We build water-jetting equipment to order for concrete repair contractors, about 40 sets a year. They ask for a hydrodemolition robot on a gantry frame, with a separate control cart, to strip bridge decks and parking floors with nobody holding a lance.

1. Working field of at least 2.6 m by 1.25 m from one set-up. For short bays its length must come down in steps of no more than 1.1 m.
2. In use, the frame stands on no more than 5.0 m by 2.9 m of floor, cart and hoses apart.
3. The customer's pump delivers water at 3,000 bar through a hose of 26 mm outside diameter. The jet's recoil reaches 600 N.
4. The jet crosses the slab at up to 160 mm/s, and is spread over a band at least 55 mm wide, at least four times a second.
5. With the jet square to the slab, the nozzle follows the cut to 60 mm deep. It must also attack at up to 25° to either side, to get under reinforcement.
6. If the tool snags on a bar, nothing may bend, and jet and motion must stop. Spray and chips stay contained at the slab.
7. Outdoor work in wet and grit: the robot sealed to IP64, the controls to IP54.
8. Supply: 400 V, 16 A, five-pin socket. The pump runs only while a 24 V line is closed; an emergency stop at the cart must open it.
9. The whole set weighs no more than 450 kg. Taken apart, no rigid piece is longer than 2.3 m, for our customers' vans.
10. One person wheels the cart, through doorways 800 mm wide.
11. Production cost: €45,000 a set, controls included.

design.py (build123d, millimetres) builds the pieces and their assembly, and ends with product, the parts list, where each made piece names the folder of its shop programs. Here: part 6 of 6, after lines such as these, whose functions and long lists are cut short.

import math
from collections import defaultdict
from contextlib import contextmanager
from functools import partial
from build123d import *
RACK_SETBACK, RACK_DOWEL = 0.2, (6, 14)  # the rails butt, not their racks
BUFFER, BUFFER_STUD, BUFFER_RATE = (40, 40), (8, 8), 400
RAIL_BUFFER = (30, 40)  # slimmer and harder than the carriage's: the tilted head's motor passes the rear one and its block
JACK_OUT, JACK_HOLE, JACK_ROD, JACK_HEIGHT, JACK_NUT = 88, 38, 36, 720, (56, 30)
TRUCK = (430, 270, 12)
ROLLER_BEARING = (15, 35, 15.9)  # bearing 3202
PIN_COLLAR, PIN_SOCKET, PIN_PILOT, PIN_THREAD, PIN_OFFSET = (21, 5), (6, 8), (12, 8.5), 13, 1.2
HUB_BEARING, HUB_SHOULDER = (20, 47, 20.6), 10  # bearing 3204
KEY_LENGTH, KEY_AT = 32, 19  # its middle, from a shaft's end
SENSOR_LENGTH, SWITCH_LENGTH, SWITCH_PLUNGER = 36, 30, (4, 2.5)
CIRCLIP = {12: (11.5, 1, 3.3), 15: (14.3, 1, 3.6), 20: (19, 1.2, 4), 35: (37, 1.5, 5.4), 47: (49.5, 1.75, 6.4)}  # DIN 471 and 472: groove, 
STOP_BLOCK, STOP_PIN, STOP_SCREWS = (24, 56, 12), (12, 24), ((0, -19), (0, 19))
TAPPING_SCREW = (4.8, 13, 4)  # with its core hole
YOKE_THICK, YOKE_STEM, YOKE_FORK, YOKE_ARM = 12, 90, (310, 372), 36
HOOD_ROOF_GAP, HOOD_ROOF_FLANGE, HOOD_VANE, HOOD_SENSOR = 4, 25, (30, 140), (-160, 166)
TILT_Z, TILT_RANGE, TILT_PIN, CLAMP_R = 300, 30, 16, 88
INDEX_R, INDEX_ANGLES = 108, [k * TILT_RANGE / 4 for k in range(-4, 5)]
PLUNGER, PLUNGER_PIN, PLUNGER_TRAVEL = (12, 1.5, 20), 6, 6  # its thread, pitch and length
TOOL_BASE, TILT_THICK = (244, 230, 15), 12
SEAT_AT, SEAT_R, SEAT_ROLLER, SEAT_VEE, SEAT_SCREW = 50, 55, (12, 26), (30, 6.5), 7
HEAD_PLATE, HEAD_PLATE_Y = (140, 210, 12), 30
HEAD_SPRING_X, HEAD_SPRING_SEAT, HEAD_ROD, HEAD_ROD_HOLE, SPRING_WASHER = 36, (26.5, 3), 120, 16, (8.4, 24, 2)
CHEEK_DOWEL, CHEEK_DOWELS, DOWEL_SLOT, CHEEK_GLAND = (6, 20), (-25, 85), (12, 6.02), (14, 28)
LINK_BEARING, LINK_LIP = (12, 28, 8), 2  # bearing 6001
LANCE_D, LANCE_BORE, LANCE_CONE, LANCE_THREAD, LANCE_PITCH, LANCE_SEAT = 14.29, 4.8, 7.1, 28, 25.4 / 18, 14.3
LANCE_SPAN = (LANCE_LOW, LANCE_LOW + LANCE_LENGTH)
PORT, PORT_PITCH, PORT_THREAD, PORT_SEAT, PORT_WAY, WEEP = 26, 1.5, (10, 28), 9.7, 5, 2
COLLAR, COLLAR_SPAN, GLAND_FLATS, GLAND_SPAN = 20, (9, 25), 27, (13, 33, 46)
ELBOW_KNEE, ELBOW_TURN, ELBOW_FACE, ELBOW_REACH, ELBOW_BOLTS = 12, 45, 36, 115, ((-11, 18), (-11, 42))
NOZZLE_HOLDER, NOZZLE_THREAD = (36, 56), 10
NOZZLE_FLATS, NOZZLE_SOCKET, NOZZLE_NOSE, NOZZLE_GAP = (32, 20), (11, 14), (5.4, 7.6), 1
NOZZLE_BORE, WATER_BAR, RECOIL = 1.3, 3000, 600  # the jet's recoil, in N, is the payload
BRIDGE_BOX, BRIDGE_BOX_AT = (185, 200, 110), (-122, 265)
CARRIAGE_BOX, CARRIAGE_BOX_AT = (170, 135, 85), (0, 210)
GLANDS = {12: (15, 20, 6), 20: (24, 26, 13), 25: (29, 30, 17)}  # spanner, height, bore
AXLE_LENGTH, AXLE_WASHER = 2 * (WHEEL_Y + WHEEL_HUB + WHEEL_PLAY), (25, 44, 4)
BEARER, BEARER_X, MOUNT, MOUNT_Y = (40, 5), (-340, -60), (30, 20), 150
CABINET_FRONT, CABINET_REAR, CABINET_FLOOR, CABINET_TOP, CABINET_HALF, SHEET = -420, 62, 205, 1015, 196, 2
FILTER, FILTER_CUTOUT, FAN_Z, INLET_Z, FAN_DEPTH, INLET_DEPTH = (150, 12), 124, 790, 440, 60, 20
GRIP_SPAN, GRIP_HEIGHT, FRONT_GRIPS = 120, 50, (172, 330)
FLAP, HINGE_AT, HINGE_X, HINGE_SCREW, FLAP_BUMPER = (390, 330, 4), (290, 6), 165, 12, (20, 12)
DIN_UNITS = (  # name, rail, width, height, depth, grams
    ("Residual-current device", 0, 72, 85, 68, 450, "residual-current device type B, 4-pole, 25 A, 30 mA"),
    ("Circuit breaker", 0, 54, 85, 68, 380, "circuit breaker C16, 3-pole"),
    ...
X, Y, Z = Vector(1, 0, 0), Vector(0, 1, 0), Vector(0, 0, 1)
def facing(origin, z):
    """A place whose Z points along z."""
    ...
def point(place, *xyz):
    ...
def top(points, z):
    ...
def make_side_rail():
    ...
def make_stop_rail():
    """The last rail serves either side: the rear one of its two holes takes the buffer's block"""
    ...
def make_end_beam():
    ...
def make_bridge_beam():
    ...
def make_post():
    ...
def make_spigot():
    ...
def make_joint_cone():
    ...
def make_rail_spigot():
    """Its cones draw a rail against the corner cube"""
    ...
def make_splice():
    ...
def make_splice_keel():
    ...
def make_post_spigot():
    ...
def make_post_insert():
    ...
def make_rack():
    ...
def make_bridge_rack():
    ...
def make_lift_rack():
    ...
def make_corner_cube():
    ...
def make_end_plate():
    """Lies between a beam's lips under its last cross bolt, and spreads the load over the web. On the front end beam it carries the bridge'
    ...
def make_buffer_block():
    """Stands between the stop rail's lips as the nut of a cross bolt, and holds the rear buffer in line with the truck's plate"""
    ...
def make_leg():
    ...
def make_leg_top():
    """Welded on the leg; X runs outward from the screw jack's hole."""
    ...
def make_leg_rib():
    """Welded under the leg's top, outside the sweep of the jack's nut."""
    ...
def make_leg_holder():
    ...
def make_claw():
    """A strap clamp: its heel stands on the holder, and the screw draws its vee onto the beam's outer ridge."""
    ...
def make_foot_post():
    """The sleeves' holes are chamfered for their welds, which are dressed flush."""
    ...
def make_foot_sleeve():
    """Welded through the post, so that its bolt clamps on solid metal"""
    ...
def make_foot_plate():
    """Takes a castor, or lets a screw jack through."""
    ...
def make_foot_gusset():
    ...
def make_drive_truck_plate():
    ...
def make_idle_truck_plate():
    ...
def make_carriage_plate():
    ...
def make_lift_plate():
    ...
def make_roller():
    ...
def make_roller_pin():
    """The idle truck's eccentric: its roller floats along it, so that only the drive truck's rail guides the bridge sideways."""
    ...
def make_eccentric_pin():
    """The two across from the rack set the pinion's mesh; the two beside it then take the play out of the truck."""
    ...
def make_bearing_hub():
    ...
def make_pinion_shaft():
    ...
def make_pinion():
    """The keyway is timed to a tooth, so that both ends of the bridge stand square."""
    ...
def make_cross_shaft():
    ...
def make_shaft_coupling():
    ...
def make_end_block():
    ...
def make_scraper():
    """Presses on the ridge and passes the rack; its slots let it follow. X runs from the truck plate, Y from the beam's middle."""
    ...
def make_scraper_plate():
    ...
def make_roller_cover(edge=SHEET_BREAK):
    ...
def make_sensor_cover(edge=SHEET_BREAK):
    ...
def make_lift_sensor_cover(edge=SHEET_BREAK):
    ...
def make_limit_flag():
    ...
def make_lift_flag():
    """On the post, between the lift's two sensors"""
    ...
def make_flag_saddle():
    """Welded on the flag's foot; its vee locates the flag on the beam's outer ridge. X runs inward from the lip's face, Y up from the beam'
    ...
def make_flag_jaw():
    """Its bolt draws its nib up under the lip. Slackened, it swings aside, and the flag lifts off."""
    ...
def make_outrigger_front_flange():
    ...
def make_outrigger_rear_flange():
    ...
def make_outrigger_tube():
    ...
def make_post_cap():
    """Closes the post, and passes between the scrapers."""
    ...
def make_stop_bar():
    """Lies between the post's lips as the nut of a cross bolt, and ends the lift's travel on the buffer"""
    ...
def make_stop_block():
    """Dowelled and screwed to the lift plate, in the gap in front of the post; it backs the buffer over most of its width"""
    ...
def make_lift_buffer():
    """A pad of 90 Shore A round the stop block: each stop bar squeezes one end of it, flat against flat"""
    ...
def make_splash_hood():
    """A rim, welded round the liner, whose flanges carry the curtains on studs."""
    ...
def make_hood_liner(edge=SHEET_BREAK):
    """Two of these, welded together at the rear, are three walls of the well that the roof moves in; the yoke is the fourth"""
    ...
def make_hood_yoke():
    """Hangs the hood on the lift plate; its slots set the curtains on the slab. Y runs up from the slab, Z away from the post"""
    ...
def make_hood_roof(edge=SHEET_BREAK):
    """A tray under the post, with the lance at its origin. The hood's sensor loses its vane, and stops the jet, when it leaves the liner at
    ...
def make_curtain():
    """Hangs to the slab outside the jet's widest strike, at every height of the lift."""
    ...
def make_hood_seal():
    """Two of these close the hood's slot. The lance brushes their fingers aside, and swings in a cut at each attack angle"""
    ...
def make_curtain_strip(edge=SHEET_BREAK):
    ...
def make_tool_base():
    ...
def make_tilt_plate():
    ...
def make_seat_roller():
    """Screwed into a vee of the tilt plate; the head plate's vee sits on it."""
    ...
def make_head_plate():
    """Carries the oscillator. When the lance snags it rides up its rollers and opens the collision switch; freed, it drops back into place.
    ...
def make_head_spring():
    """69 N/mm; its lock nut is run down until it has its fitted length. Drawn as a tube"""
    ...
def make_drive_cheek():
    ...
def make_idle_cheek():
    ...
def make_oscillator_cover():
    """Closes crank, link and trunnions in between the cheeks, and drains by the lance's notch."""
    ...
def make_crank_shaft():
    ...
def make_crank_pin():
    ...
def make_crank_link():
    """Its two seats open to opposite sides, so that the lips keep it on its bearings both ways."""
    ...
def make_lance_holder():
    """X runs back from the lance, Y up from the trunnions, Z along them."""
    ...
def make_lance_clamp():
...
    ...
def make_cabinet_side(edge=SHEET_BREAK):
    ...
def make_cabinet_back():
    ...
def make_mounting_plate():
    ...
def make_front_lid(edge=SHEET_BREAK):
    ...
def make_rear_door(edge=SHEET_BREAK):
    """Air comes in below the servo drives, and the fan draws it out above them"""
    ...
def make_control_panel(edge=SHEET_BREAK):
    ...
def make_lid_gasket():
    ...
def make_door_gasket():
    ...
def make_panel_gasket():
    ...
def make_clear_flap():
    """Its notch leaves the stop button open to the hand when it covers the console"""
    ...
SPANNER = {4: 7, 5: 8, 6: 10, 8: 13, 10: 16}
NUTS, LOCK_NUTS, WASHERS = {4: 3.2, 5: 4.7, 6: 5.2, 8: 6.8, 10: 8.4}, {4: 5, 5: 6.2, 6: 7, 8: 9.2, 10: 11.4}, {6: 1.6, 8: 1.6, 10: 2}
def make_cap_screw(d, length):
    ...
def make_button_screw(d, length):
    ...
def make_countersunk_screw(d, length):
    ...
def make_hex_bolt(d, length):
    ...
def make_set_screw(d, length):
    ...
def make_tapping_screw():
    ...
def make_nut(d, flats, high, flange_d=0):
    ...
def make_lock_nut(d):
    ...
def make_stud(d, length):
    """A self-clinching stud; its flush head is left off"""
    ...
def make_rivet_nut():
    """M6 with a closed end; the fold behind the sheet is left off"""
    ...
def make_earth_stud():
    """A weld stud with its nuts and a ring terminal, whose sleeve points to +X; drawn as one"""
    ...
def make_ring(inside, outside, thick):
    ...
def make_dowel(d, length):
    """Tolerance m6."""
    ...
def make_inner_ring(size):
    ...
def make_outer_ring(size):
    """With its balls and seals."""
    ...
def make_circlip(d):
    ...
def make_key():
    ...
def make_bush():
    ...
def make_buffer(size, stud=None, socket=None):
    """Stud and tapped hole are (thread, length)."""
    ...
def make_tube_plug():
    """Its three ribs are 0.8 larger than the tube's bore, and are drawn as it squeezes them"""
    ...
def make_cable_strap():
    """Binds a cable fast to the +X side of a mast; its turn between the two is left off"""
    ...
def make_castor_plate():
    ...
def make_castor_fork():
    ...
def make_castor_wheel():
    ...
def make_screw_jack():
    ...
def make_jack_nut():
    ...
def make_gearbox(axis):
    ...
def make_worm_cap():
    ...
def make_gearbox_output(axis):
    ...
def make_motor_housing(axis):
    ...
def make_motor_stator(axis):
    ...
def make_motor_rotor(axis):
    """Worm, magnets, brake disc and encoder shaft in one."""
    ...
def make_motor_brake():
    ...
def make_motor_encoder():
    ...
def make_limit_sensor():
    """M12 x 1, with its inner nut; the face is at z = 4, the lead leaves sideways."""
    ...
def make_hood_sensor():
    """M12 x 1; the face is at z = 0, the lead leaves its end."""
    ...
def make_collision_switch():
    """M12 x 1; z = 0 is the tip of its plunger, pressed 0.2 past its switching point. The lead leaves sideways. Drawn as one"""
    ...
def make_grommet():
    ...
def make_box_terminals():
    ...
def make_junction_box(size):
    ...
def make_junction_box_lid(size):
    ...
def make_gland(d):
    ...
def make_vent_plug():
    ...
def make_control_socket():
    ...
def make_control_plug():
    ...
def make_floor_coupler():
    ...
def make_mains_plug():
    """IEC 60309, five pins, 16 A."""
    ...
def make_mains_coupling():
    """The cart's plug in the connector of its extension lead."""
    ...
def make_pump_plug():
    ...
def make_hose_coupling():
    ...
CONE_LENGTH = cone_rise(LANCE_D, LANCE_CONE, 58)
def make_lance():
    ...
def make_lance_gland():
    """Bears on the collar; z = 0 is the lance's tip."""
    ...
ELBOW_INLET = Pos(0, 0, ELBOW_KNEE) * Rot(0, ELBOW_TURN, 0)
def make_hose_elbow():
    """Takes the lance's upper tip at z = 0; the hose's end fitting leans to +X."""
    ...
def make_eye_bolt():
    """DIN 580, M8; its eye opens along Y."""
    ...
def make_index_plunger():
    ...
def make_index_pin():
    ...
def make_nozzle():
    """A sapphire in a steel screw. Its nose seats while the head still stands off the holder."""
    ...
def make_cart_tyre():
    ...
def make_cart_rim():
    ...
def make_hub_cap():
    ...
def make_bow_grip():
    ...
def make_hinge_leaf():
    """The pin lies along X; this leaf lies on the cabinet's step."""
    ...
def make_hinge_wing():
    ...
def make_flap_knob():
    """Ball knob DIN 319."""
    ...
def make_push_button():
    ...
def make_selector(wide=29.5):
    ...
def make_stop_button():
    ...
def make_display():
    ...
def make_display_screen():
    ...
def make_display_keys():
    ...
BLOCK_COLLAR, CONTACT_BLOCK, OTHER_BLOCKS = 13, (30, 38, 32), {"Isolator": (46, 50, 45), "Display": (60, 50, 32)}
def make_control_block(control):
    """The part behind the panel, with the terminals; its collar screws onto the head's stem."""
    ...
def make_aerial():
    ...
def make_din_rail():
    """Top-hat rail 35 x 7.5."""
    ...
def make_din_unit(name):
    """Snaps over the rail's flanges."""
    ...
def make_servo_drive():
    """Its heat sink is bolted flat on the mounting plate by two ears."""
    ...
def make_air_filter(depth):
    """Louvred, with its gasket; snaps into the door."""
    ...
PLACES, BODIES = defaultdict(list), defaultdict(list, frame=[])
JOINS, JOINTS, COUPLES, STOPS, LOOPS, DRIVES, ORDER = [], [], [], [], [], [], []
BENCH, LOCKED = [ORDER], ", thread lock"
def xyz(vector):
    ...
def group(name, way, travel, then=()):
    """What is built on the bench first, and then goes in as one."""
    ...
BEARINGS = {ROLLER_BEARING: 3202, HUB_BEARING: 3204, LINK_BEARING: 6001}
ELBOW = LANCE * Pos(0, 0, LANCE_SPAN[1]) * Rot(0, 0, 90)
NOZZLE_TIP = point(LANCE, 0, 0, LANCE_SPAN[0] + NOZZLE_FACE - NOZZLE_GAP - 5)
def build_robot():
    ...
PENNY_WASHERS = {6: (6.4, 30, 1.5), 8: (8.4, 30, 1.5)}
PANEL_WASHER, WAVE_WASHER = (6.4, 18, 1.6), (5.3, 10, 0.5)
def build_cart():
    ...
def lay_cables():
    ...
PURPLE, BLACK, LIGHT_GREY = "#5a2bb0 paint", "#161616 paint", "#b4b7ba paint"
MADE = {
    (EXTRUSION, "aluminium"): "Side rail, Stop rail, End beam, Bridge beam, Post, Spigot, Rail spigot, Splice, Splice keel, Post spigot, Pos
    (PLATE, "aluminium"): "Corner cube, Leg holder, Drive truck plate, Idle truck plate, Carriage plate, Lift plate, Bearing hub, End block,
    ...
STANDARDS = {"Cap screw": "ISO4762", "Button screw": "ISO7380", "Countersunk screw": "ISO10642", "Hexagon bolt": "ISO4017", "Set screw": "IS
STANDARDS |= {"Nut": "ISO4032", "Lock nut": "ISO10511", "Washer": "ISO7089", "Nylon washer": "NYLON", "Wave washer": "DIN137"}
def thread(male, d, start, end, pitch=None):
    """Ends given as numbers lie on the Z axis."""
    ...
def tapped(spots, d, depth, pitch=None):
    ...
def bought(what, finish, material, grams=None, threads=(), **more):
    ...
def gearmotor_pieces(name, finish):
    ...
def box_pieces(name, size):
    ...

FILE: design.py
def piece_list():
    pieces = {name: {"folder": name.lower().replace(" ", "_"), "material": material, "finish": finish} for (material, finish), names in MADE.items() for name in names.split(", ")}
    for name, at, thick, pitch in (("Tilt plate", (-INDEX_R, 0), TILT_THICK, PLUNGER[1]), ("Head plate", (0, SEAT_AT), HEAD_PLATE[2], 1), ("Hood yoke", HOOD_SENSOR, YOKE_THICK, 1), ("Drive cheek", CHEEK_GLAND, TRUCK[2], 1.5)):
        pieces[name]["threads"] = tapped(top([at], thick), 12, thick, pitch)
    for name in ("Roller pin", "Eccentric pin"):
        pieces[name]["threads"] = [thread(True, 10, (PIN_OFFSET, 0, -PIN_PILOT[1] - 3), (PIN_OFFSET, 0, -TRUCK[2] - PIN_THREAD))]
    for name in PLACES:
        kind, _, size = name.removesuffix(LOCKED).rpartition(" ")
        if kind in STANDARDS:
            pieces[name] = {"bought": f"{STANDARDS[kind]} {size}", "finish": "white plastic" if kind == "Nylon washer" else "stainless steel"}
    for d, (groove, thick, _) in CIRCLIP.items():
        what = f"shaft circlip DIN 471 {d} x {thick}" if groove < d else f"bore circlip DIN 472 {d} x {thick}"
        pieces[f"Circlip {d}"] = bought(f"{what}, groove {groove} x {thick + 0.1:g}, stainless", "stainless steel", "stainless spring steel 301", flexible=True)
    for (inside, outside, wide), number in BEARINGS.items():
        for ring in ("inner", "outer"):
            pieces[f"Bearing {number} {ring} ring"] = bought(f"sealed stainless ball bearing {number}-2RS, {inside} x {outside} x {wide}", "stainless steel", "stainless steel 440C")
    pieces[f"Key {KEY_LENGTH}"] = bought(f"parallel key DIN6885 A 6 x 6 x {KEY_LENGTH}, steel C45", "steel", "steel C45")
    for d, (_, outside, thick) in PENNY_WASHERS.items():
        pieces[f"Penny washer M{d}"] = bought(f"large or penny washer M{d}, {outside} x {thick}, zinc steel", "zinc steel", "mild steel")
    for name, size, shore, grams in (("Rail buffer", RAIL_BUFFER, 90, 55), ("Carriage buffer", BUFFER, 80, 95)):
        what = "polyurethane buffer {} x {} between steel plates, stud M{} x {}, {} Shore A, {} N/mm, 6 kN".format(*size, *BUFFER_STUD, shore, BUFFER_RATE)
        pieces[name] = bought(what, "black rubber", "polyurethane rubber", grams, [thread(True, BUFFER_STUD[0], 0, -BUFFER_STUD[1])])
    for d in GLANDS:
        pieces[f"Cable gland M{d}"] = bought(f"EMC cable gland M{d} x 1.5, IP68, nickel-plated brass, with a spring that bonds the screen all round", "nickel", "brass", threads=[thread(True, d, 0, -8, 1.5)])
    for d in (20, 25):
        pieces[f"Gland nut M{d}"] = bought(f"lock nut M{d} x 1.5 for a cable gland, toothed", "nickel", "brass", threads=[thread(False, d, 0, 5, 1.5)])
    for name, *_, grams, what in DIN_UNITS:
        pieces[name] = bought(f"{what}, for DIN rail", "light grey plastic", "PA6", grams)
    for name, finish in (("Bridge", BLACK), ("Carriage", BLACK), ("Lift", "aluminium"), ("Oscillator", "#77756f paint")):
        pieces |= gearmotor_pieces(name, finish)
    castor_unit, wheel, flap_hinge = "swivel castor with brake and direction lock, 125 x 38 nylon, plate 100 x 85, 200 kg", "puncture-proof wheel 380 x 85, plain bore 25", "stainless flap hinge 40 wide, cranked"
    plug_pair, display = "rectangular connector size 32 B, two inserts of 16 poles and earth, 500 V 16 A, IP65, EMC housing, socket and latched plug", "panel display with keypad, 24 V, for a 22.3 hole, IP65"
    plunger, cold_worked = "index plunger M12x1.5, pin 6, travel 6, with rest position", "stainless steel 316, cold-worked to a yield of 690 MPa"
    for name, what, finish, grams in (
        ("Selector switch", "selector switch, three positions, 2 NO, 24 V, 22 mm, IP65", "black plastic", 30),
        ("Push button", "push button, black, 1 NO, 24 V, 22 mm, IP65", "black plastic", 25),
        ("Red push button", "push button, red, 1 NC, 24 V, 22 mm, IP65", "#b0202c plastic", 25),
        ("Stop button", "emergency stop button 40 mm, latching, 2 NC, 24 V, 22 mm, IP65", "#d0281e plastic", 50),
        ("Isolator", "main isolator, lockable, 3-pole, 400 V 20 A, for a 22.3 hole, IP65", "#d0281e plastic", 60),
        ("Display", display, "#d8d8da plastic", 130),
    ):
        pieces[name] = bought(what, finish, "PA6", grams, [thread(True, 22, -SHEET, -13, 1)])
        pieces[f"{name} block"] = bought(what, "black plastic", "PA6", 120 if name in OTHER_BLOCKS else 60, [thread(False, 22, 0, 12, 1)])
    return pieces | box_pieces("Bridge", BRIDGE_BOX) | box_pieces("Carriage", CARRIAGE_BOX) | {
        "Flange nut M10": bought("serrated flange nut M10, class 8, zinc plated, DIN 6923", "zinc steel", "steel", 13, [thread(False, 10, 0, 10)]),
        "Axle washer": bought("plain washer 25 x 44 x 4", "zinc steel", "mild steel"),
        "Cable strap": bought("hook-and-loop strap, 50 wide", "#5a2b70 fabric", "webbing"),
        "Mains plug": bought("plug IEC 60309, five pins, 400 V 16 A", "#d8404c plastic", "PA6", 190),
        "Mains coupling": bought("plug and connector IEC 60309, five pins, 400 V 16 A, mated", "#d8404c plastic", "PA6", 420),
        "Floor coupler": bought("cable coupling of two rectangular connectors, 32 poles and earth, 500 V 16 A, IP65", "#8c8e8c paint", "aluminium", 750),
        "Pump plug": bought("round plug, 4 poles, 24 V, for the pump's enable line", "black plastic", "PA6", 40),
        "Hose coupling": bought("ultra-high-pressure hose plug fitting, 3000 bar", "stainless steel", "stainless steel 316"),
        "Panel washer": bought("large or penny washer ISO7093 M6, 18 x 1.6, zinc steel", "zinc steel", "mild steel"),
        "Large washer M8": bought("large or penny washer ISO7093 M8, 24 x 2, zinc steel", "zinc steel", "mild steel"),
        "Index plunger": bought(plunger, "stainless steel", "stainless steel", 16, [thread(True, PLUNGER[0], 0, -PLUNGER[2], PLUNGER[1])]),
        "Index pin": bought(plunger, "black plastic", "stainless steel", 16),
        "Plunger nut": bought("thin nut M12 x 1.5, ISO 8675, stainless", "stainless steel", "stainless steel", threads=[thread(False, PLUNGER[0], 0, 6, PLUNGER[1])]),
        "Eye bolt": bought("eye bolt DIN580 M8, 140 kg, stainless A2", "stainless steel", "stainless steel", 47, [thread(True, 8, 0, -13)]),
        "Tilt pin": {"bought": f"ISO2338 {TILT_PIN}x26", "finish": "stainless steel"},
        "Rack dowel": {"bought": "ISO2338 {}x{}".format(*RACK_DOWEL), "finish": "stainless steel"},
        "Cheek dowel": {"bought": "ISO2338 {}x{}".format(*CHEEK_DOWEL), "finish": "stainless steel"},
        "Stop pin": {"bought": "ISO2338 {}x{}".format(*STOP_PIN), "finish": "stainless steel"},
        "Tapping screw": {"bought": "TAPPING {}x{}".format(*TAPPING_SCREW), "finish": "stainless steel"},
        "Trunnion bush": bought("flanged plain bush 16 x 18 x 12, flange 24, plastic", "#d8d2a0 plastic", "acetal (POM)"),
        "Cabinet mount": bought("rubber buffer mount 30 x 20 M8, stud 20 mm and tapped hole", "black rubber", "rubber", 44, [thread(True, 8, 0, -20), thread(False, 8, MOUNT[1], MOUNT[1] - 7)]),
        "Flap bumper": bought("self-adhesive rubber bumper 20 x 12", "black rubber", "rubber"),
        "Tube plug": bought("ribbed tube end plug for tube 48 x 3", "black plastic", "LDPE"),
        "Grommet": bought("rubber grommet for a hole of 10 in sheet of 2, bore 4", "black rubber", "rubber EPDM"),
        "Castor plate": bought(castor_unit, "zinc steel", "steel", 304),
        "Castor fork": bought(castor_unit, "zinc steel", "steel", 583),
        "Castor wheel": bought(castor_unit, "#d9d4bc plastic", "PA6", 305),
        "Screw jack": bought("scaffold screw jack, hollow spindle Tr36 x 6, 720 long", "zinc steel", "steel", 2600, [thread(True, JACK_ROD, 0, JACK_HEIGHT - 3, 6)]),
        "Jack nut": bought("wing nut Tr36 x 6 for a scaffold screw jack", "zinc steel", "steel", threads=[thread(False, JACK_ROD, 0, JACK_NUT[1], 6)]),
        "Limit sensor": bought("inductive sensor M12 x 1, 24 V PNP, normally closed, range 4 mm, IP68", "nickel", "brass", 30, [thread(True, 12, 4, -SHEET, 1)]),
        "Hood sensor": bought("inductive sensor M12 x 1, 24 V PNP, normally open, 200 mA, range 6 mm on all metals, steel face, IP69K", "stainless steel", "stainless steel", 30, [thread(True, 12, 0.5, SENSOR_LENGTH, 1)]),
        "Collision switch": bought("precision plunger switch M12 x 1, closed while pressed, 24 V 0.5 A, IP67", "stainless steel", "stainless steel", 22, [thread(True, 12, SWITCH_PLUNGER[1], SWITCH_LENGTH, 1)]),
        "Sensor nut": bought("thin nut M12 x 1", "nickel", "brass", threads=[thread(False, 12, 0, 4, 1)]),
        "Control socket": bought(plug_pair, "#8c8e8c paint", "aluminium", 320),
        "Control plug": bought(plug_pair, "#8c8e8c paint", "aluminium", 380),
        "Lance": bought("coned and threaded nipple, 9/16 x 3/16 x 18 inch, 9/16-18 left-hand, certified to 4140 bar", "stainless steel", cold_worked, threads=[thread(True, LANCE_D, z + way * CONE_LENGTH, z + way * LANCE_THREAD, LANCE_PITCH) for z, way in zip(LANCE_SPAN, (1, -1))]),
        "Lance collar": bought("collar for 9/16 inch coned tube, 9/16-18 left-hand, 4140 bar", "stainless steel", cold_worked, threads=[thread(False, LANCE_D, 0, COLLAR_SPAN[1] - COLLAR_SPAN[0], LANCE_PITCH)]),
        "Lance gland": bought("gland nut M26 x 1.5 for 9/16 inch coned tube, 4140 bar", "stainless steel", cold_worked, threads=[thread(True, PORT, *GLAND_SPAN[:2], PORT_PITCH)]),
        "Hose elbow": bought("ultra-high-pressure elbow block, 45 degrees, 4140 bar, ports M26 x 1.5, with the hose's swivelling end fitting", "stainless steel", cold_worked, threads=[thread(False, PORT, -PORT_THREAD[1], -PORT_THREAD[0], PORT_PITCH)]),
        "Nozzle holder": bought("ultra-high-pressure nozzle holder, port M26 x 1.5 for 9/16 inch coned tube, for an M10 nozzle, lapped seats, rated 4140 bar and proof-tested", "stainless steel", cold_worked, threads=[thread(False, PORT, *PORT_THREAD[::-1], PORT_PITCH), thread(False, NOZZLE_THREAD, NOZZLE_FACE, NOZZLE_FACE + NOZZLE_SOCKET[0])]),
        "Nozzle": bought(f"sapphire nozzle {NOZZLE_BORE} mm, M10 with a 60 degree cone, 3000 bar", "stainless steel", "stainless steel 316", threads=[thread(True, NOZZLE_THREAD, 0, -NOZZLE_SOCKET[0])]),
        "Cart rim": bought(wheel, "#5a2bb0 plastic", "PP", 1100),
        "Cart tyre": bought(wheel, "#6b675f rubber", "rubber", 1500),
        "Hub cap": bought("snap-in cover for a wheel of 380", "#5a2bb0 plastic", "PP"),
        "Bow grip": bought("bow handle, 120 between M6 inserts", "black plastic", "PA6-GF30", threads=tapped([facing((0, side * GRIP_SPAN / 2, 0), -Z) for side in (-1, 1)], 6, 13)),
        "Hinge leaf": bought(flap_hinge, "stainless steel", "stainless steel"),
        "Hinge wing": bought(flap_hinge, "stainless steel", "stainless steel"),
        "Rivet nut": bought("blind rivet nut M6, flat head on a sealing ring, closed end, sheet 0.5-3, stainless A2", "stainless steel", "stainless steel", threads=[thread(False, 6, -5, -16)]),
        "Earth stud": bought("earth stud: stainless weld stud M6 x 20 with two nuts, toothed washer and ring terminal", "stainless steel", "stainless steel"),
        "Earth screw": bought("earth screw M4 x 8 with a captive toothed washer, stainless", "stainless steel", "stainless steel", threads=[thread(True, 4, 0, -8)]),
        "Box terminals": bought("terminal block, 12 poles, push-in, 500 V 16 A, with screw flanges and a screen bar", "light grey plastic", "PA6", 55),
        "Vent plug": bought("pressure-equalising plug M12 x 1.5, IP68", "white plastic", "PA6", threads=[thread(True, 12, 0, -8, 1.5)]),
        "Servo drive": bought("servo drive 400 V 0.75 kW, 2.2 A, 6.6 A peak, safe torque off, for panel mounting", "light grey plastic", "aluminium", 2300),
        "Filter fan": bought("filter fan 24 V 5 W, 55 m3/h, IP54, snap-in for a cut-out of 124 x 124", "light grey plastic", "ABS", 480),
        "Inlet filter": bought("louvred inlet filter, IP54, snap-in for a cut-out of 124 x 124", "light grey plastic", "ABS", 170),
        "Flap knob": bought("ball knob DIN 319 C20, M5, stainless", "stainless steel", "stainless steel", threads=[thread(False, 5, 0, 9)]),
        "Display screen": bought(display, "#3c4440 plastic", "glass", 10),
        "Display keys": bought(display, "black plastic", "PC", 5),
        "Aerial": bought("low radio aerial 433 MHz, M12 x 1, IP67", "black plastic", "ABS", 40, [thread(True, 12, 0, -10, 1)]),
        "DIN rail": bought("top-hat rail 35 x 7.5, 300 long", "zinc steel", "steel"),
    }


def copies(name, piece):
    return [place * piece for place in PLACES[name]]


if __name__ == "__main__":
    build_robot()
    with group("cart", -X, 100):
        build_cart()
    cables = lay_cables()
    assembly = Compound(children=[
        *copies("Side rail", make_side_rail()),  # Side rail
        *copies("Stop rail", make_stop_rail()),  # Stop rail
        *copies("End beam", make_end_beam()),  # End beam
        *copies("Bridge beam", make_bridge_beam()),  # Bridge beam
        *copies("Post", make_post()),  # Post
        *copies("Spigot", make_spigot()),  # Spigot
        *copies("Rail spigot", make_rail_spigot()),  # Rail spigot
        *copies("Splice", make_splice()),  # Splice
        *copies("Splice keel", make_splice_keel()),  # Splice keel
        *copies("Post spigot", make_post_spigot()),  # Post spigot
        *copies("Post insert", make_post_insert()),  # Post insert
        *copies("Corner cube", make_corner_cube()),  # Corner cube
        *copies("Leg holder", make_leg_holder()),  # Leg holder
        *copies("Drive truck plate", make_drive_truck_plate()),  # Drive truck plate
        *copies("Idle truck plate", make_idle_truck_plate()),  # Idle truck plate
        *copies("Carriage plate", make_carriage_plate()),  # Carriage plate
        *copies("Lift plate", make_lift_plate()),  # Lift plate
        *copies("Bearing hub", make_bearing_hub()),  # Bearing hub
        *copies("End block", make_end_block()),  # End block
        *copies("Post cap", make_post_cap()),  # Post cap
        *copies("End plate", make_end_plate()),  # End plate
        *copies("Buffer block", make_buffer_block()),  # Buffer block
        *copies("Hood yoke", make_hood_yoke()),  # Hood yoke
        *copies("Tool base", make_tool_base()),  # Tool base
        *copies("Tilt plate", make_tilt_plate()),  # Tilt plate
        *copies("Head plate", make_head_plate()),  # Head plate
        *copies("Drive cheek", make_drive_cheek()),  # Drive cheek
        *copies("Idle cheek", make_idle_cheek()),  # Idle cheek
        *copies("Crank link", make_crank_link()),  # Crank link
        *copies("Lance holder", make_lance_holder()),  # Lance holder
        *copies("Lance clamp", make_lance_clamp()),  # Lance clamp
        *copies("Spring core", make_spring_core()),  # Spring core
        *copies("Bridge box bracket", make_bridge_box_bracket()),  # Bridge box bracket
        *copies("Carriage box bracket", make_carriage_box_bracket()),  # Carriage box bracket
        *copies("Near side panel", make_near_side_panel()),  # Near side panel
        *copies("Far side panel", make_far_side_panel()),  # Far side panel
        *copies("Rack", make_rack()),  # Rack
        *copies("Bridge rack", make_bridge_rack()),  # Bridge rack
        *copies("Lift rack", make_lift_rack()),  # Lift rack
        *copies("Hose eye", make_hose_eye()),  # Hose eye
        *copies("Foot post", make_foot_post()),  # Foot post
        *copies("Foot sleeve", make_foot_sleeve()),  # Foot sleeve
        *copies("Foot plate", make_foot_plate()),  # Foot plate
        *copies("Foot gusset", make_foot_gusset()),  # Foot gusset
        *copies("Cross shaft", make_cross_shaft()),  # Cross shaft
        *copies("Roller cover", make_roller_cover()),  # Roller cover
        *copies("Sensor cover", make_sensor_cover()),  # Sensor cover
        *copies("Lift sensor cover", make_lift_sensor_cover()),  # Lift sensor cover
        *copies("Scraper plate", make_scraper_plate()),  # Scraper plate
        *copies("Stop bar", make_stop_bar()),  # Stop bar
        *copies("Stop block", make_stop_block()),  # Stop block
        *copies("Splash hood", make_splash_hood()),  # Splash hood
        *copies("Hood liner", make_hood_liner()),  # Hood liner
        *copies("Hood roof", make_hood_roof()),  # Hood roof
        *copies("Curtain strip", make_curtain_strip()),  # Curtain strip
        *copies("Oscillator cover", make_oscillator_cover()),  # Oscillator cover
        *copies("Elbow stay", make_elbow_stay()),  # Elbow stay
        *copies("Roller", make_roller()),  # Roller
        *copies("Roller pin", make_roller_pin()),  # Roller pin
        *copies("Eccentric pin", make_eccentric_pin()),  # Eccentric pin
        *copies("Pinion shaft", make_pinion_shaft()),  # Pinion shaft
        *copies("Shaft coupling", make_shaft_coupling()),  # Shaft coupling
        *copies("Crank shaft", make_crank_shaft()),  # Crank shaft
        *copies("Crank pin", make_crank_pin()),  # Crank pin
        *copies("Trunnion", make_trunnion()),  # Trunnion
        *copies("Joint cone", make_joint_cone()),  # Joint cone
        *copies("Seat roller", make_seat_roller()),  # Seat roller
        *copies("Pinion", make_pinion()),  # Pinion
        *copies("Mast spring", make_mast_spring()),  # Mast spring
        *copies("Head spring", make_head_spring()),  # Head spring
        *copies("Leg", make_leg()),  # Leg
        *copies("Leg top", make_leg_top()),  # Leg top
        *copies("Leg rib", make_leg_rib()),  # Leg rib
        *copies("Claw", make_claw()),  # Claw
        *copies("Limit flag", make_limit_flag()),  # Limit flag
        *copies("Flag saddle", make_flag_saddle()),  # Flag saddle
        *copies("Flag jaw", make_flag_jaw()),  # Flag jaw
        *copies("Lift flag", make_lift_flag()),  # Lift flag
        *copies("Mast base", make_mast_base()),  # Mast base
        *copies("Mast top", make_mast_top()),  # Mast top
        *copies("Tall mast base", make_tall_mast_base()),  # Tall mast base
        *copies("Tall mast top", make_tall_mast_top()),  # Tall mast top
        *copies("Mast foot", make_mast_foot()),  # Mast foot
        *copies("Corner mast bracket", make_corner_mast_bracket()),  # Corner mast bracket
        *copies("Cable hanger", make_cable_hanger()),  # Cable hanger
        *copies("Outrigger front flange", make_outrigger_front_flange()),  # Outrigger front flange
        *copies("Outrigger rear flange", make_outrigger_rear_flange()),  # Outrigger rear flange
        *copies("Outrigger tube", make_outrigger_tube()),  # Outrigger tube
        *copies("Cart loop", make_cart_loop()),  # Cart loop
        *copies("Cart handle", make_cart_handle()),  # Cart handle
        *copies("Cart stand", make_cart_stand()),  # Cart stand
        *copies("Cart cross bar", make_cart_cross_bar()),  # Cart cross bar
        *copies("Axle plate", make_axle_plate()),  # Axle plate
        *copies("Panel tab", make_panel_tab()),  # Panel tab
        *copies("Cart header", make_cart_header()),  # Cart header
        *copies("Cart axle", make_cart_axle()),  # Cart axle
        *copies("Cabinet bearer", make_cabinet_bearer()),  # Cabinet bearer
        *copies("Cabinet base", make_cabinet_base()),  # Cabinet base
        *copies("Cabinet head", make_cabinet_head()),  # Cabinet head
        *copies("Cabinet side", make_cabinet_side()),  # Cabinet side
        *copies("Cabinet back", make_cabinet_back()),  # Cabinet back
        *copies("Mounting plate", make_mounting_plate()),  # Mounting plate
        *copies("Front lid", make_front_lid()),  # Front lid
        *copies("Rear door", make_rear_door()),  # Rear door
        *copies("Control panel", make_control_panel()),  # Control panel
        *copies("Scraper", make_scraper()),  # Scraper
        *copies("Lift buffer", make_lift_buffer()),  # Lift buffer
        *copies("Curtain", make_curtain()),  # Curtain

        *copies("Hood seal", make_hood_seal()),  # Hood seal
        *copies("Lid gasket", make_lid_gasket()),  # Lid gasket
        *copies("Door gasket", make_door_gasket()),  # Door gasket
        *copies("Panel gasket", make_panel_gasket()),  # Panel gasket
        *copies("Top cover", make_top_cover()),  # Top cover
        *copies("Clear flap", make_clear_flap()),  # Clear flap
        *copies("Axis board", make_axis_board()),  # Axis board
        *copies("Aerial", make_aerial()),  # Aerial
        *copies("Axle washer", make_ring(*AXLE_WASHER)),  # Axle washer
        *copies("Bearing 3202 inner ring", make_inner_ring(ROLLER_BEARING)),  # Bearing 3202 inner ring
        *copies("Bearing 3202 outer ring", make_outer_ring(ROLLER_BEARING)),  # Bearing 3202 outer ring
        *copies("Bearing 3204 inner ring", make_inner_ring(HUB_BEARING)),  # Bearing 3204 inner ring
        *copies("Bearing 3204 outer ring", make_outer_ring(HUB_BEARING)),  # Bearing 3204 outer ring
        *copies("Bearing 6001 inner ring", make_inner_ring(LINK_BEARING)),  # Bearing 6001 inner ring
        *copies("Bearing 6001 outer ring", make_outer_ring(LINK_BEARING)),  # Bearing 6001 outer ring
        *copies("Bow grip", make_bow_grip()),  # Bow grip
        *copies("Box terminals", make_box_terminals()),  # Box terminals
        *copies("Bridge box", make_junction_box(BRIDGE_BOX)),  # Bridge box
        *copies("Bridge box lid", make_junction_box_lid(BRIDGE_BOX)),  # Bridge box lid
        *copies("Bridge gearbox", make_gearbox("Bridge")),  # Bridge gearbox
        *copies("Bridge gearbox output", make_gearbox_output("Bridge")),  # Bridge gearbox output
        *copies("Bridge motor brake", make_motor_brake()),  # Bridge motor brake
        *copies("Bridge motor encoder", make_motor_encoder()),  # Bridge motor encoder
        *copies("Bridge motor housing", make_motor_housing("Bridge")),  # Bridge motor housing
        *copies("Bridge motor rotor", make_motor_rotor("Bridge")),  # Bridge motor rotor
        *copies("Bridge motor stator", make_motor_stator("Bridge")),  # Bridge motor stator
        *copies("Bridge worm cap", make_worm_cap()),  # Bridge worm cap
        *copies("Button screw M3x8, thread lock", make_button_screw(3, 8)),  # Button screw M3x8, thread lock
        *copies("Button screw M4x12", make_button_screw(4, 12)),  # Button screw M4x12
        *copies("Button screw M5x12", make_button_screw(5, 12)),  # Button screw M5x12
        *copies("Button screw M5x16", make_button_screw(5, 16)),  # Button screw M5x16
        *copies("Button screw M5x16, thread lock", make_button_screw(5, 16)),  # Button screw M5x16, thread lock
        *copies("Button screw M5x25", make_button_screw(5, 25)),  # Button screw M5x25
        *copies("Button screw M5x25, thread lock", make_button_screw(5, 25)),  # Button screw M5x25, thread lock
        *copies("Button screw M6x12, thread lock", make_button_screw(6, 12)),  # Button screw M6x12, thread lock
        *copies("Button screw M6x16", make_button_screw(6, 16)),  # Button screw M6x16
        *copies("Button screw M6x16, thread lock", make_button_screw(6, 16)),  # Button screw M6x16, thread lock
        *copies("Button screw M6x60, thread lock", make_button_screw(6, 60)),  # Button screw M6x60, thread lock
        *copies("Button screw M8x10, thread lock", make_button_screw(8, 10)),  # Button screw M8x10, thread lock
        *copies("Button screw M8x16, thread lock", make_button_screw(8, 16)),  # Button screw M8x16, thread lock
        *copies("Button screw M8x20, thread lock", make_button_screw(8, 20)),  # Button screw M8x20, thread lock
        *copies("Button screw M10x30, thread lock", make_button_screw(10, 30)),  # Button screw M10x30, thread lock
        *copies("Button screw M10x60, thread lock", make_button_screw(10, 60)),  # Button screw M10x60, thread lock
        *copies("Button screw M10x100", make_button_screw(10, 100)),  # Button screw M10x100
        *copies("Button screw M10x100, thread lock", make_button_screw(10, 100)),  # Button screw M10x100, thread lock
        *copies("Button screw M10x110", make_button_screw(10, 110)),  # Button screw M10x110
        *copies("Button screw M10x110, thread lock", make_button_screw(10, 110)),  # Button screw M10x110, thread lock
        *copies("Button screw M10x120", make_button_screw(10, 120)),  # Button screw M10x120
        *copies("Cabinet mount", make_buffer(MOUNT, (8, 20), (8, 7))),  # Cabinet mount
        *copies("Cable gland M12", make_gland(12)),  # Cable gland M12
        *copies("Cable gland M20", make_gland(20)),  # Cable gland M20
        *copies("Cable gland M25", make_gland(25)),  # Cable gland M25
        *copies("Cable strap", make_cable_strap()),  # Cable strap
        *copies("Cap screw M6x30, thread lock", make_cap_screw(6, 30)),  # Cap screw M6x30, thread lock
        *copies("Cap screw M6x45, thread lock", make_cap_screw(6, 45)),  # Cap screw M6x45, thread lock
        *copies("Cap screw M6x60", make_cap_screw(6, 60)),  # Cap screw M6x60
        *copies("Cap screw M8x25", make_cap_screw(8, 25)),  # Cap screw M8x25
        *copies("Cap screw M8x120, thread lock", make_cap_screw(8, 120)),  # Cap screw M8x120, thread lock
        *copies("Carriage box", make_junction_box(CARRIAGE_BOX)),  # Carriage box
        *copies("Carriage box lid", make_junction_box_lid(CARRIAGE_BOX)),  # Carriage box lid
        *copies("Carriage buffer", make_buffer(BUFFER, BUFFER_STUD)),  # Carriage buffer
        *copies("Carriage gearbox", make_gearbox("Carriage")),  # Carriage gearbox
        *copies("Carriage gearbox output", make_gearbox_output("Carriage")),  # Carriage gearbox output
        *copies("Carriage motor brake", make_motor_brake()),  # Carriage motor brake
        *copies("Carriage motor encoder", make_motor_encoder()),  # Carriage motor encoder
        *copies("Carriage motor housing", make_motor_housing("Carriage")),  # Carriage motor housing
        *copies("Carriage motor rotor", make_motor_rotor("Carriage")),  # Carriage motor rotor
        *copies("Carriage motor stator", make_motor_stator("Carriage")),  # Carriage motor stator
        *copies("Carriage worm cap", make_worm_cap()),  # Carriage worm cap
        *copies("Cart rim", make_cart_rim()),  # Cart rim
        *copies("Cart tyre", make_cart_tyre()),  # Cart tyre
        *copies("Castor fork", make_castor_fork()),  # Castor fork
        *copies("Castor plate", make_castor_plate()),  # Castor plate
        *copies("Castor wheel", make_castor_wheel()),  # Castor wheel
        *copies("Cheek dowel", make_dowel(*CHEEK_DOWEL)),  # Cheek dowel
        *copies("Circlip 12", make_circlip(12)),  # Circlip 12
        *copies("Circlip 15", make_circlip(15)),  # Circlip 15
        *copies("Circlip 20", make_circlip(20)),  # Circlip 20
        *copies("Circlip 35", make_circlip(35)),  # Circlip 35
        *copies("Circlip 47", make_circlip(47)),  # Circlip 47
        *copies("Circuit breaker", make_din_unit("Circuit breaker")),  # Circuit breaker
        *copies("Collision switch", make_collision_switch()),  # Collision switch
        *copies("Contactor", make_din_unit("Contactor")),  # Contactor
        *copies("Control plug", make_control_plug()),  # Control plug
        *copies("Control socket", make_control_socket()),  # Control socket
        *copies("Controller", make_din_unit("Controller")),  # Controller
        *copies("Countersunk screw M5x16, thread lock", make_countersunk_screw(5, 16)),  # Countersunk screw M5x16, thread lock
        *copies("Countersunk screw M6x25, thread lock", make_countersunk_screw(6, 25)),  # Countersunk screw M6x25, thread lock
        *copies("Countersunk screw M8x120, thread lock", make_countersunk_screw(8, HEAD_ROD)),  # Countersunk screw M8x120, thread lock
        *copies("DIN rail", make_din_rail()),  # DIN rail
        *copies("Display", make_display()),  # Display
        *copies("Display block", make_control_block("Display")),  # Display block
        *copies("Display keys", make_display_keys()),  # Display keys
        *copies("Display screen", make_display_screen()),  # Display screen
        *copies("Earth screw", make_button_screw(4, 8)),  # Earth screw
        *copies("Earth stud", make_earth_stud()),  # Earth stud
        *copies("Eye bolt", make_eye_bolt()),  # Eye bolt
        *copies("Filter fan", make_air_filter(FAN_DEPTH)),  # Filter fan
        *copies("Flange nut M10", make_nut(10, 15, 10, 21.8)),  # Flange nut M10
        *copies("Flap bumper", make_buffer(FLAP_BUMPER)),  # Flap bumper
        *copies("Flap knob", make_flap_knob()),  # Flap knob
        *copies("Floor coupler", make_floor_coupler()),  # Floor coupler
        *copies("Gland nut M20", make_nut(20, GLANDS[20][0] + 2, 5)),  # Gland nut M20
        *copies("Gland nut M25", make_nut(25, GLANDS[25][0] + 2, 5)),  # Gland nut M25
        *copies("Grommet", make_grommet()),  # Grommet
        *copies("Hexagon bolt M8x20, thread lock", make_hex_bolt(8, 20)),  # Hexagon bolt M8x20, thread lock
        *copies("Hexagon bolt M8x25", make_hex_bolt(8, 25)),  # Hexagon bolt M8x25
        *copies("Hexagon bolt M8x35", make_hex_bolt(8, 35)),  # Hexagon bolt M8x35
        *copies("Hexagon bolt M10x30", make_hex_bolt(10, 30)),  # Hexagon bolt M10x30
        *copies("Hexagon bolt M10x30, thread lock", make_hex_bolt(10, 30)),  # Hexagon bolt M10x30, thread lock
        *copies("Hinge leaf", make_hinge_leaf()),  # Hinge leaf
        *copies("Hinge wing", make_hinge_wing()),  # Hinge wing
        *copies("Hood sensor", make_hood_sensor()),  # Hood sensor
        *copies("Hose coupling", make_hose_coupling()),  # Hose coupling
        *copies("Hose elbow", make_hose_elbow()),  # Hose elbow
        *copies("Hub cap", make_hub_cap()),  # Hub cap
        *copies("Index pin", make_index_pin()),  # Index pin
        *copies("Index plunger", make_index_plunger()),  # Index plunger
        *copies("Inlet filter", make_air_filter(INLET_DEPTH)),  # Inlet filter
        *copies("Isolator", make_selector(48)),  # Isolator
        *copies("Isolator block", make_control_block("Isolator")),  # Isolator block
        *copies("Jack nut", make_jack_nut()),  # Jack nut
        *copies("Jet relay", make_din_unit("Jet relay")),  # Jet relay
        *copies("Key 32", make_key()),  # Key 32
        *copies("Lance", make_lance()),  # Lance
        *copies("Lance collar", make_ring(LANCE_D, COLLAR, COLLAR_SPAN[1] - COLLAR_SPAN[0])),  # Lance collar
        *copies("Lance gland", make_lance_gland()),  # Lance gland
        *copies("Large washer M8", make_ring(*SPRING_WASHER)),  # Large washer M8
        *copies("Lift gearbox", make_gearbox("Lift")),  # Lift gearbox
        *copies("Lift gearbox output", make_gearbox_output("Lift")),  # Lift gearbox output
        *copies("Lift motor brake", make_motor_brake()),  # Lift motor brake
        *copies("Lift motor encoder", make_motor_encoder()),  # Lift motor encoder
        *copies("Lift motor housing", make_motor_housing("Lift")),  # Lift motor housing
        *copies("Lift motor rotor", make_motor_rotor("Lift")),  # Lift motor rotor
        *copies("Lift motor stator", make_motor_stator("Lift")),  # Lift motor stator
        *copies("Lift worm cap", make_worm_cap()),  # Lift worm cap
        *copies("Limit sensor", make_limit_sensor()),  # Limit sensor
        *copies("Lock nut M4", make_lock_nut(4)),  # Lock nut M4
        *copies("Lock nut M5", make_lock_nut(5)),  # Lock nut M5
        *copies("Lock nut M6", make_lock_nut(6)),  # Lock nut M6
        *copies("Lock nut M8", make_lock_nut(8)),  # Lock nut M8
        *copies("Lock nut M10", make_lock_nut(10)),  # Lock nut M10
        *copies("Mains coupling", make_mains_coupling()),  # Mains coupling
        *copies("Mains filter", make_din_unit("Mains filter")),  # Mains filter
        *copies("Mains plug", make_mains_plug()),  # Mains plug
        *copies("Nozzle", make_nozzle()),  # Nozzle
        *copies("Nozzle holder", make_nozzle_holder()),  # Nozzle holder
        *copies("Nut M6", make_nut(6, SPANNER[6], NUTS[6])),  # Nut M6
        *copies("Nut M8", make_nut(8, SPANNER[8], NUTS[8])),  # Nut M8
        *copies("Nylon washer M6", make_ring(6.4, 12, WASHERS[6])),  # Nylon washer M6
        *copies("Nylon washer M8", make_ring(8.4, 16, WASHERS[8])),  # Nylon washer M8
        *copies("Oscillator gearbox", make_gearbox("Oscillator")),  # Oscillator gearbox
        *copies("Oscillator gearbox output", make_gearbox_output("Oscillator")),  # Oscillator gearbox output
        *copies("Oscillator motor encoder", make_motor_encoder()),  # Oscillator motor encoder
        *copies("Oscillator motor housing", make_motor_housing("Oscillator")),  # Oscillator motor housing
        *copies("Oscillator motor rotor", make_motor_rotor("Oscillator")),  # Oscillator motor rotor
        *copies("Oscillator motor stator", make_motor_stator("Oscillator")),  # Oscillator motor stator
        *copies("Oscillator worm cap", make_worm_cap()),  # Oscillator worm cap
        *copies("Panel washer", make_ring(*PANEL_WASHER)),  # Panel washer
        *copies("Penny washer M6", make_ring(*PENNY_WASHERS[6])),  # Penny washer M6
        *copies("Penny washer M8", make_ring(*PENNY_WASHERS[8])),  # Penny washer M8
        *copies("Plunger nut", make_nut(PLUNGER[0], 18, 6)),  # Plunger nut
        *copies("Power supply", make_din_unit("Power supply")),  # Power supply
        *copies("Pump plug", make_pump_plug()),  # Pump plug
        *copies("Push button", make_push_button()),  # Push button
        *copies("Push button block", make_control_block("Push button")),  # Push button block
        *copies("Rack dowel", make_dowel(*RACK_DOWEL)),  # Rack dowel
        *copies("Radio receiver", make_din_unit("Radio receiver")),  # Radio receiver
        *copies("Rail buffer", make_buffer(RAIL_BUFFER, BUFFER_STUD)),  # Rail buffer
        *copies("Red push button", make_push_button()),  # Red push button
        *copies("Red push button block", make_control_block("Red push button")),  # Red push button block
        *copies("Residual-current device", make_din_unit("Residual-current device")),  # Residual-current device
        *copies("Rivet nut", make_rivet_nut()),  # Rivet nut
        *copies("Safety relay", make_din_unit("Safety relay")),  # Safety relay
        *copies("Screw jack", make_screw_jack()),  # Screw jack
        *copies("Selector switch", make_selector()),  # Selector switch
        *copies("Selector switch block", make_control_block("Selector switch")),  # Selector switch block
        *copies("Sensor nut", make_nut(12, 17, 4)),  # Sensor nut
        *copies("Servo drive", make_servo_drive()),  # Servo drive
        *copies("Set screw M5x6, thread lock", make_set_screw(5, 6)),  # Set screw M5x6, thread lock
        *copies("Set screw M6x6, thread lock", make_set_screw(6, 6)),  # Set screw M6x6, thread lock
        *copies("Stop button", make_stop_button()),  # Stop button
        *copies("Stop button block", make_control_block("Stop button")),  # Stop button block
        *copies("Stop pin", make_dowel(*STOP_PIN)),  # Stop pin
        *copies("Stud M4x8", make_stud(4, 8)),  # Stud M4x8
        *copies("Stud M4x12", make_stud(4, 12)),  # Stud M4x12
        *copies("Stud M5x15", make_stud(5, 15)),  # Stud M5x15
        *copies("Tapping screw", make_tapping_screw()),  # Tapping screw
        *copies("Terminal strip", make_din_unit("Terminal strip")),  # Terminal strip
        *copies("Tilt pin", make_dowel(TILT_PIN, 26)),  # Tilt pin
        *copies("Trunnion bush", make_bush()),  # Trunnion bush
        *copies("Tube plug", make_tube_plug()),  # Tube plug
        *copies("Vent plug", make_vent_plug()),  # Vent plug
        *copies("Washer M8", make_ring(8.4, 16, WASHERS[8])),  # Washer M8
        *copies("Washer M10", make_ring(10.5, 20, WASHERS[10])),  # Washer M10
        *copies("Wave washer M5", make_ring(*WAVE_WASHER)),  # Wave washer M5
    ])

    product = {
        "name": "Gantry water-jetting robot with control cart",
        "yearly": 40,
        "pieces": piece_list(),
        "bodies": dict(BODIES),
        "joins": JOINS,
        "joints": JOINTS,
        "stops": STOPS,
        "loops": LOOPS,
        "couples": COUPLES,
        "drives": DRIVES,
        # The nozzle follows its cut down to 72 below the slab's face
        "digs": ["Nozzle-1", "Nozzle holder-1", "Lance-1", "Lance collar-1", "Lance gland-1"],
        "tools": [{"on": "Nozzle-1", "at": xyz(NOZZLE_TIP), "payload_kg": round(RECOIL / 9.81)}],
        "order": ORDER,
        # Mains, 400 V 16 A, five-pin plug: isolator, residual-current device, breaker C16, filter, contactor, then four servo drives (2.2 A, 6.6 A peak).
        # Earth: the mains' core ends on a stud in the cabinet; covers and cart frame are bonded to studs. The control cable's earth core (2.5 mm2, 0.09 ohm) and its screens go to both boxes and all motors; a 6 mm2 lead bonds the gantry's frame to the floor coupler.
        # 24 V 5 A from the power supply, behind the filter, of which 2.4 A are used: controller, display, radio receiver, safety relay and fan; and through the safety relay the contactor's coil, three brakes (0.3 A each), seven sensors and the jet relay.
        # Each motor (400 W, 1.2 A; oscillator 250 W) and its two-wire absolute encoder: its own servo drive, which limits it to its rated current (the oscillator to twice that), through the terminal strip and the control cable.
        # Control cable, feed and motor leads are hybrid servo cables: for each axis a screened triple of 0.75 mm2 and a screened 110 ohm pair, inside an earthed braid. A crushed phase meets its own screen first, and trips the residual-current device.
        # One insert of each connector carries the 12 phases and their 4 screens; the other the 4 encoder pairs, 24 V, 0 V, the brake line, 3 limit lines, the collision line and the guard line.
        # Bridge motor, brake, encoder and two sensors: from the bridge's box. Carriage, lift and oscillator motors, brakes, encoders, four limit sensors, the collision switch and the hood's sensor: from the carriage's box.
        # Each axis board fuses the 24 V at 2 A, and lifts its brakes on the controller's output once all drives hold their axes.
        # An axis's two limit sensors are normally closed and in series: the first one's output feeds the second. 24 V at the controller's input means clear; a flag, a cut lead, a loose plug or a blown fuse stops the axis and the jet, and the encoder tells which way is free.
        # The collision switch is closed while the head is seated; its line stops all axes, and feeds the hood's sensor, whose output is the guard line.
        # Both stop buttons and the radio stop: two channels to the safety relay. Its contacts drop the contactor (1), the safe torque off (2), the gantry's 24 V and so the brakes (2), and the pump's enable line (2); one tells the controller.
        # The pump's enable line runs through those two contacts and, in series, two of the jet relay; when it opens, the pump dumps its pressure.
        # The jet relay is fed by one chain: guard line, the four drives' ready contacts, a relay output of the controller, and the red button. The controller opens its contact at a limit, at the programme's end, and while an axis is jogged.
        # Only the black button to the right of the red one starts the jet relay, and only with the chain closed; the left one resets the safety relay, which gives the axes their power and leaves the jet off.
        # The fan holds the cabinet's 170 W of losses to 12 K over the air outside.
        "cables": cables,
        "show": [
            {"move": {"lift": 200, "bridge": -400, "carriage": -500, "index pin": PLUNGER_TRAVEL}, "seconds": 1.1},
            {"move": {"attack angle": 15}, "seconds": 0.4},
            {"move": {"lift": 0, "index pin": 0}, "seconds": 0.4},
            {"move": {"carriage": 500, "crank": 1800}, "seconds": 1.6, "steady": True},
            {"move": {"bridge": -200, "crank": 2160}, "seconds": 0.4},
            {"move": {"carriage": -500, "crank": 3960}, "seconds": 1.6, "steady": True},
            {"move": {"lift": 220, "bridge": 1600, "carriage": 0}, "seconds": 1.3},
        ],
        "spec": {
            "grams": 362000,
            "volts": 400,
            "watts": 1800,
            "ip": 54,  # the cart's; the robot is sealed to IP64
            "use": "outdoor, wet",
            "loads": [{"on": "Nozzle-1", "newtons": RECOIL, "way": [0, 0, 1]}, {"in": "Lance-1", "bar": WATER_BAR}, {"in": "Nozzle holder-1", "bar": WATER_BAR}],
            "flows": [{"of": "water", "bar": WATER_BAR, "in": xyz(point(ELBOW * ELBOW_INLET, 0, 0, ELBOW_REACH - 3)), "out": xyz(NOZZLE_TIP + Z), "bore": NOZZLE_BORE}],
        },
    }
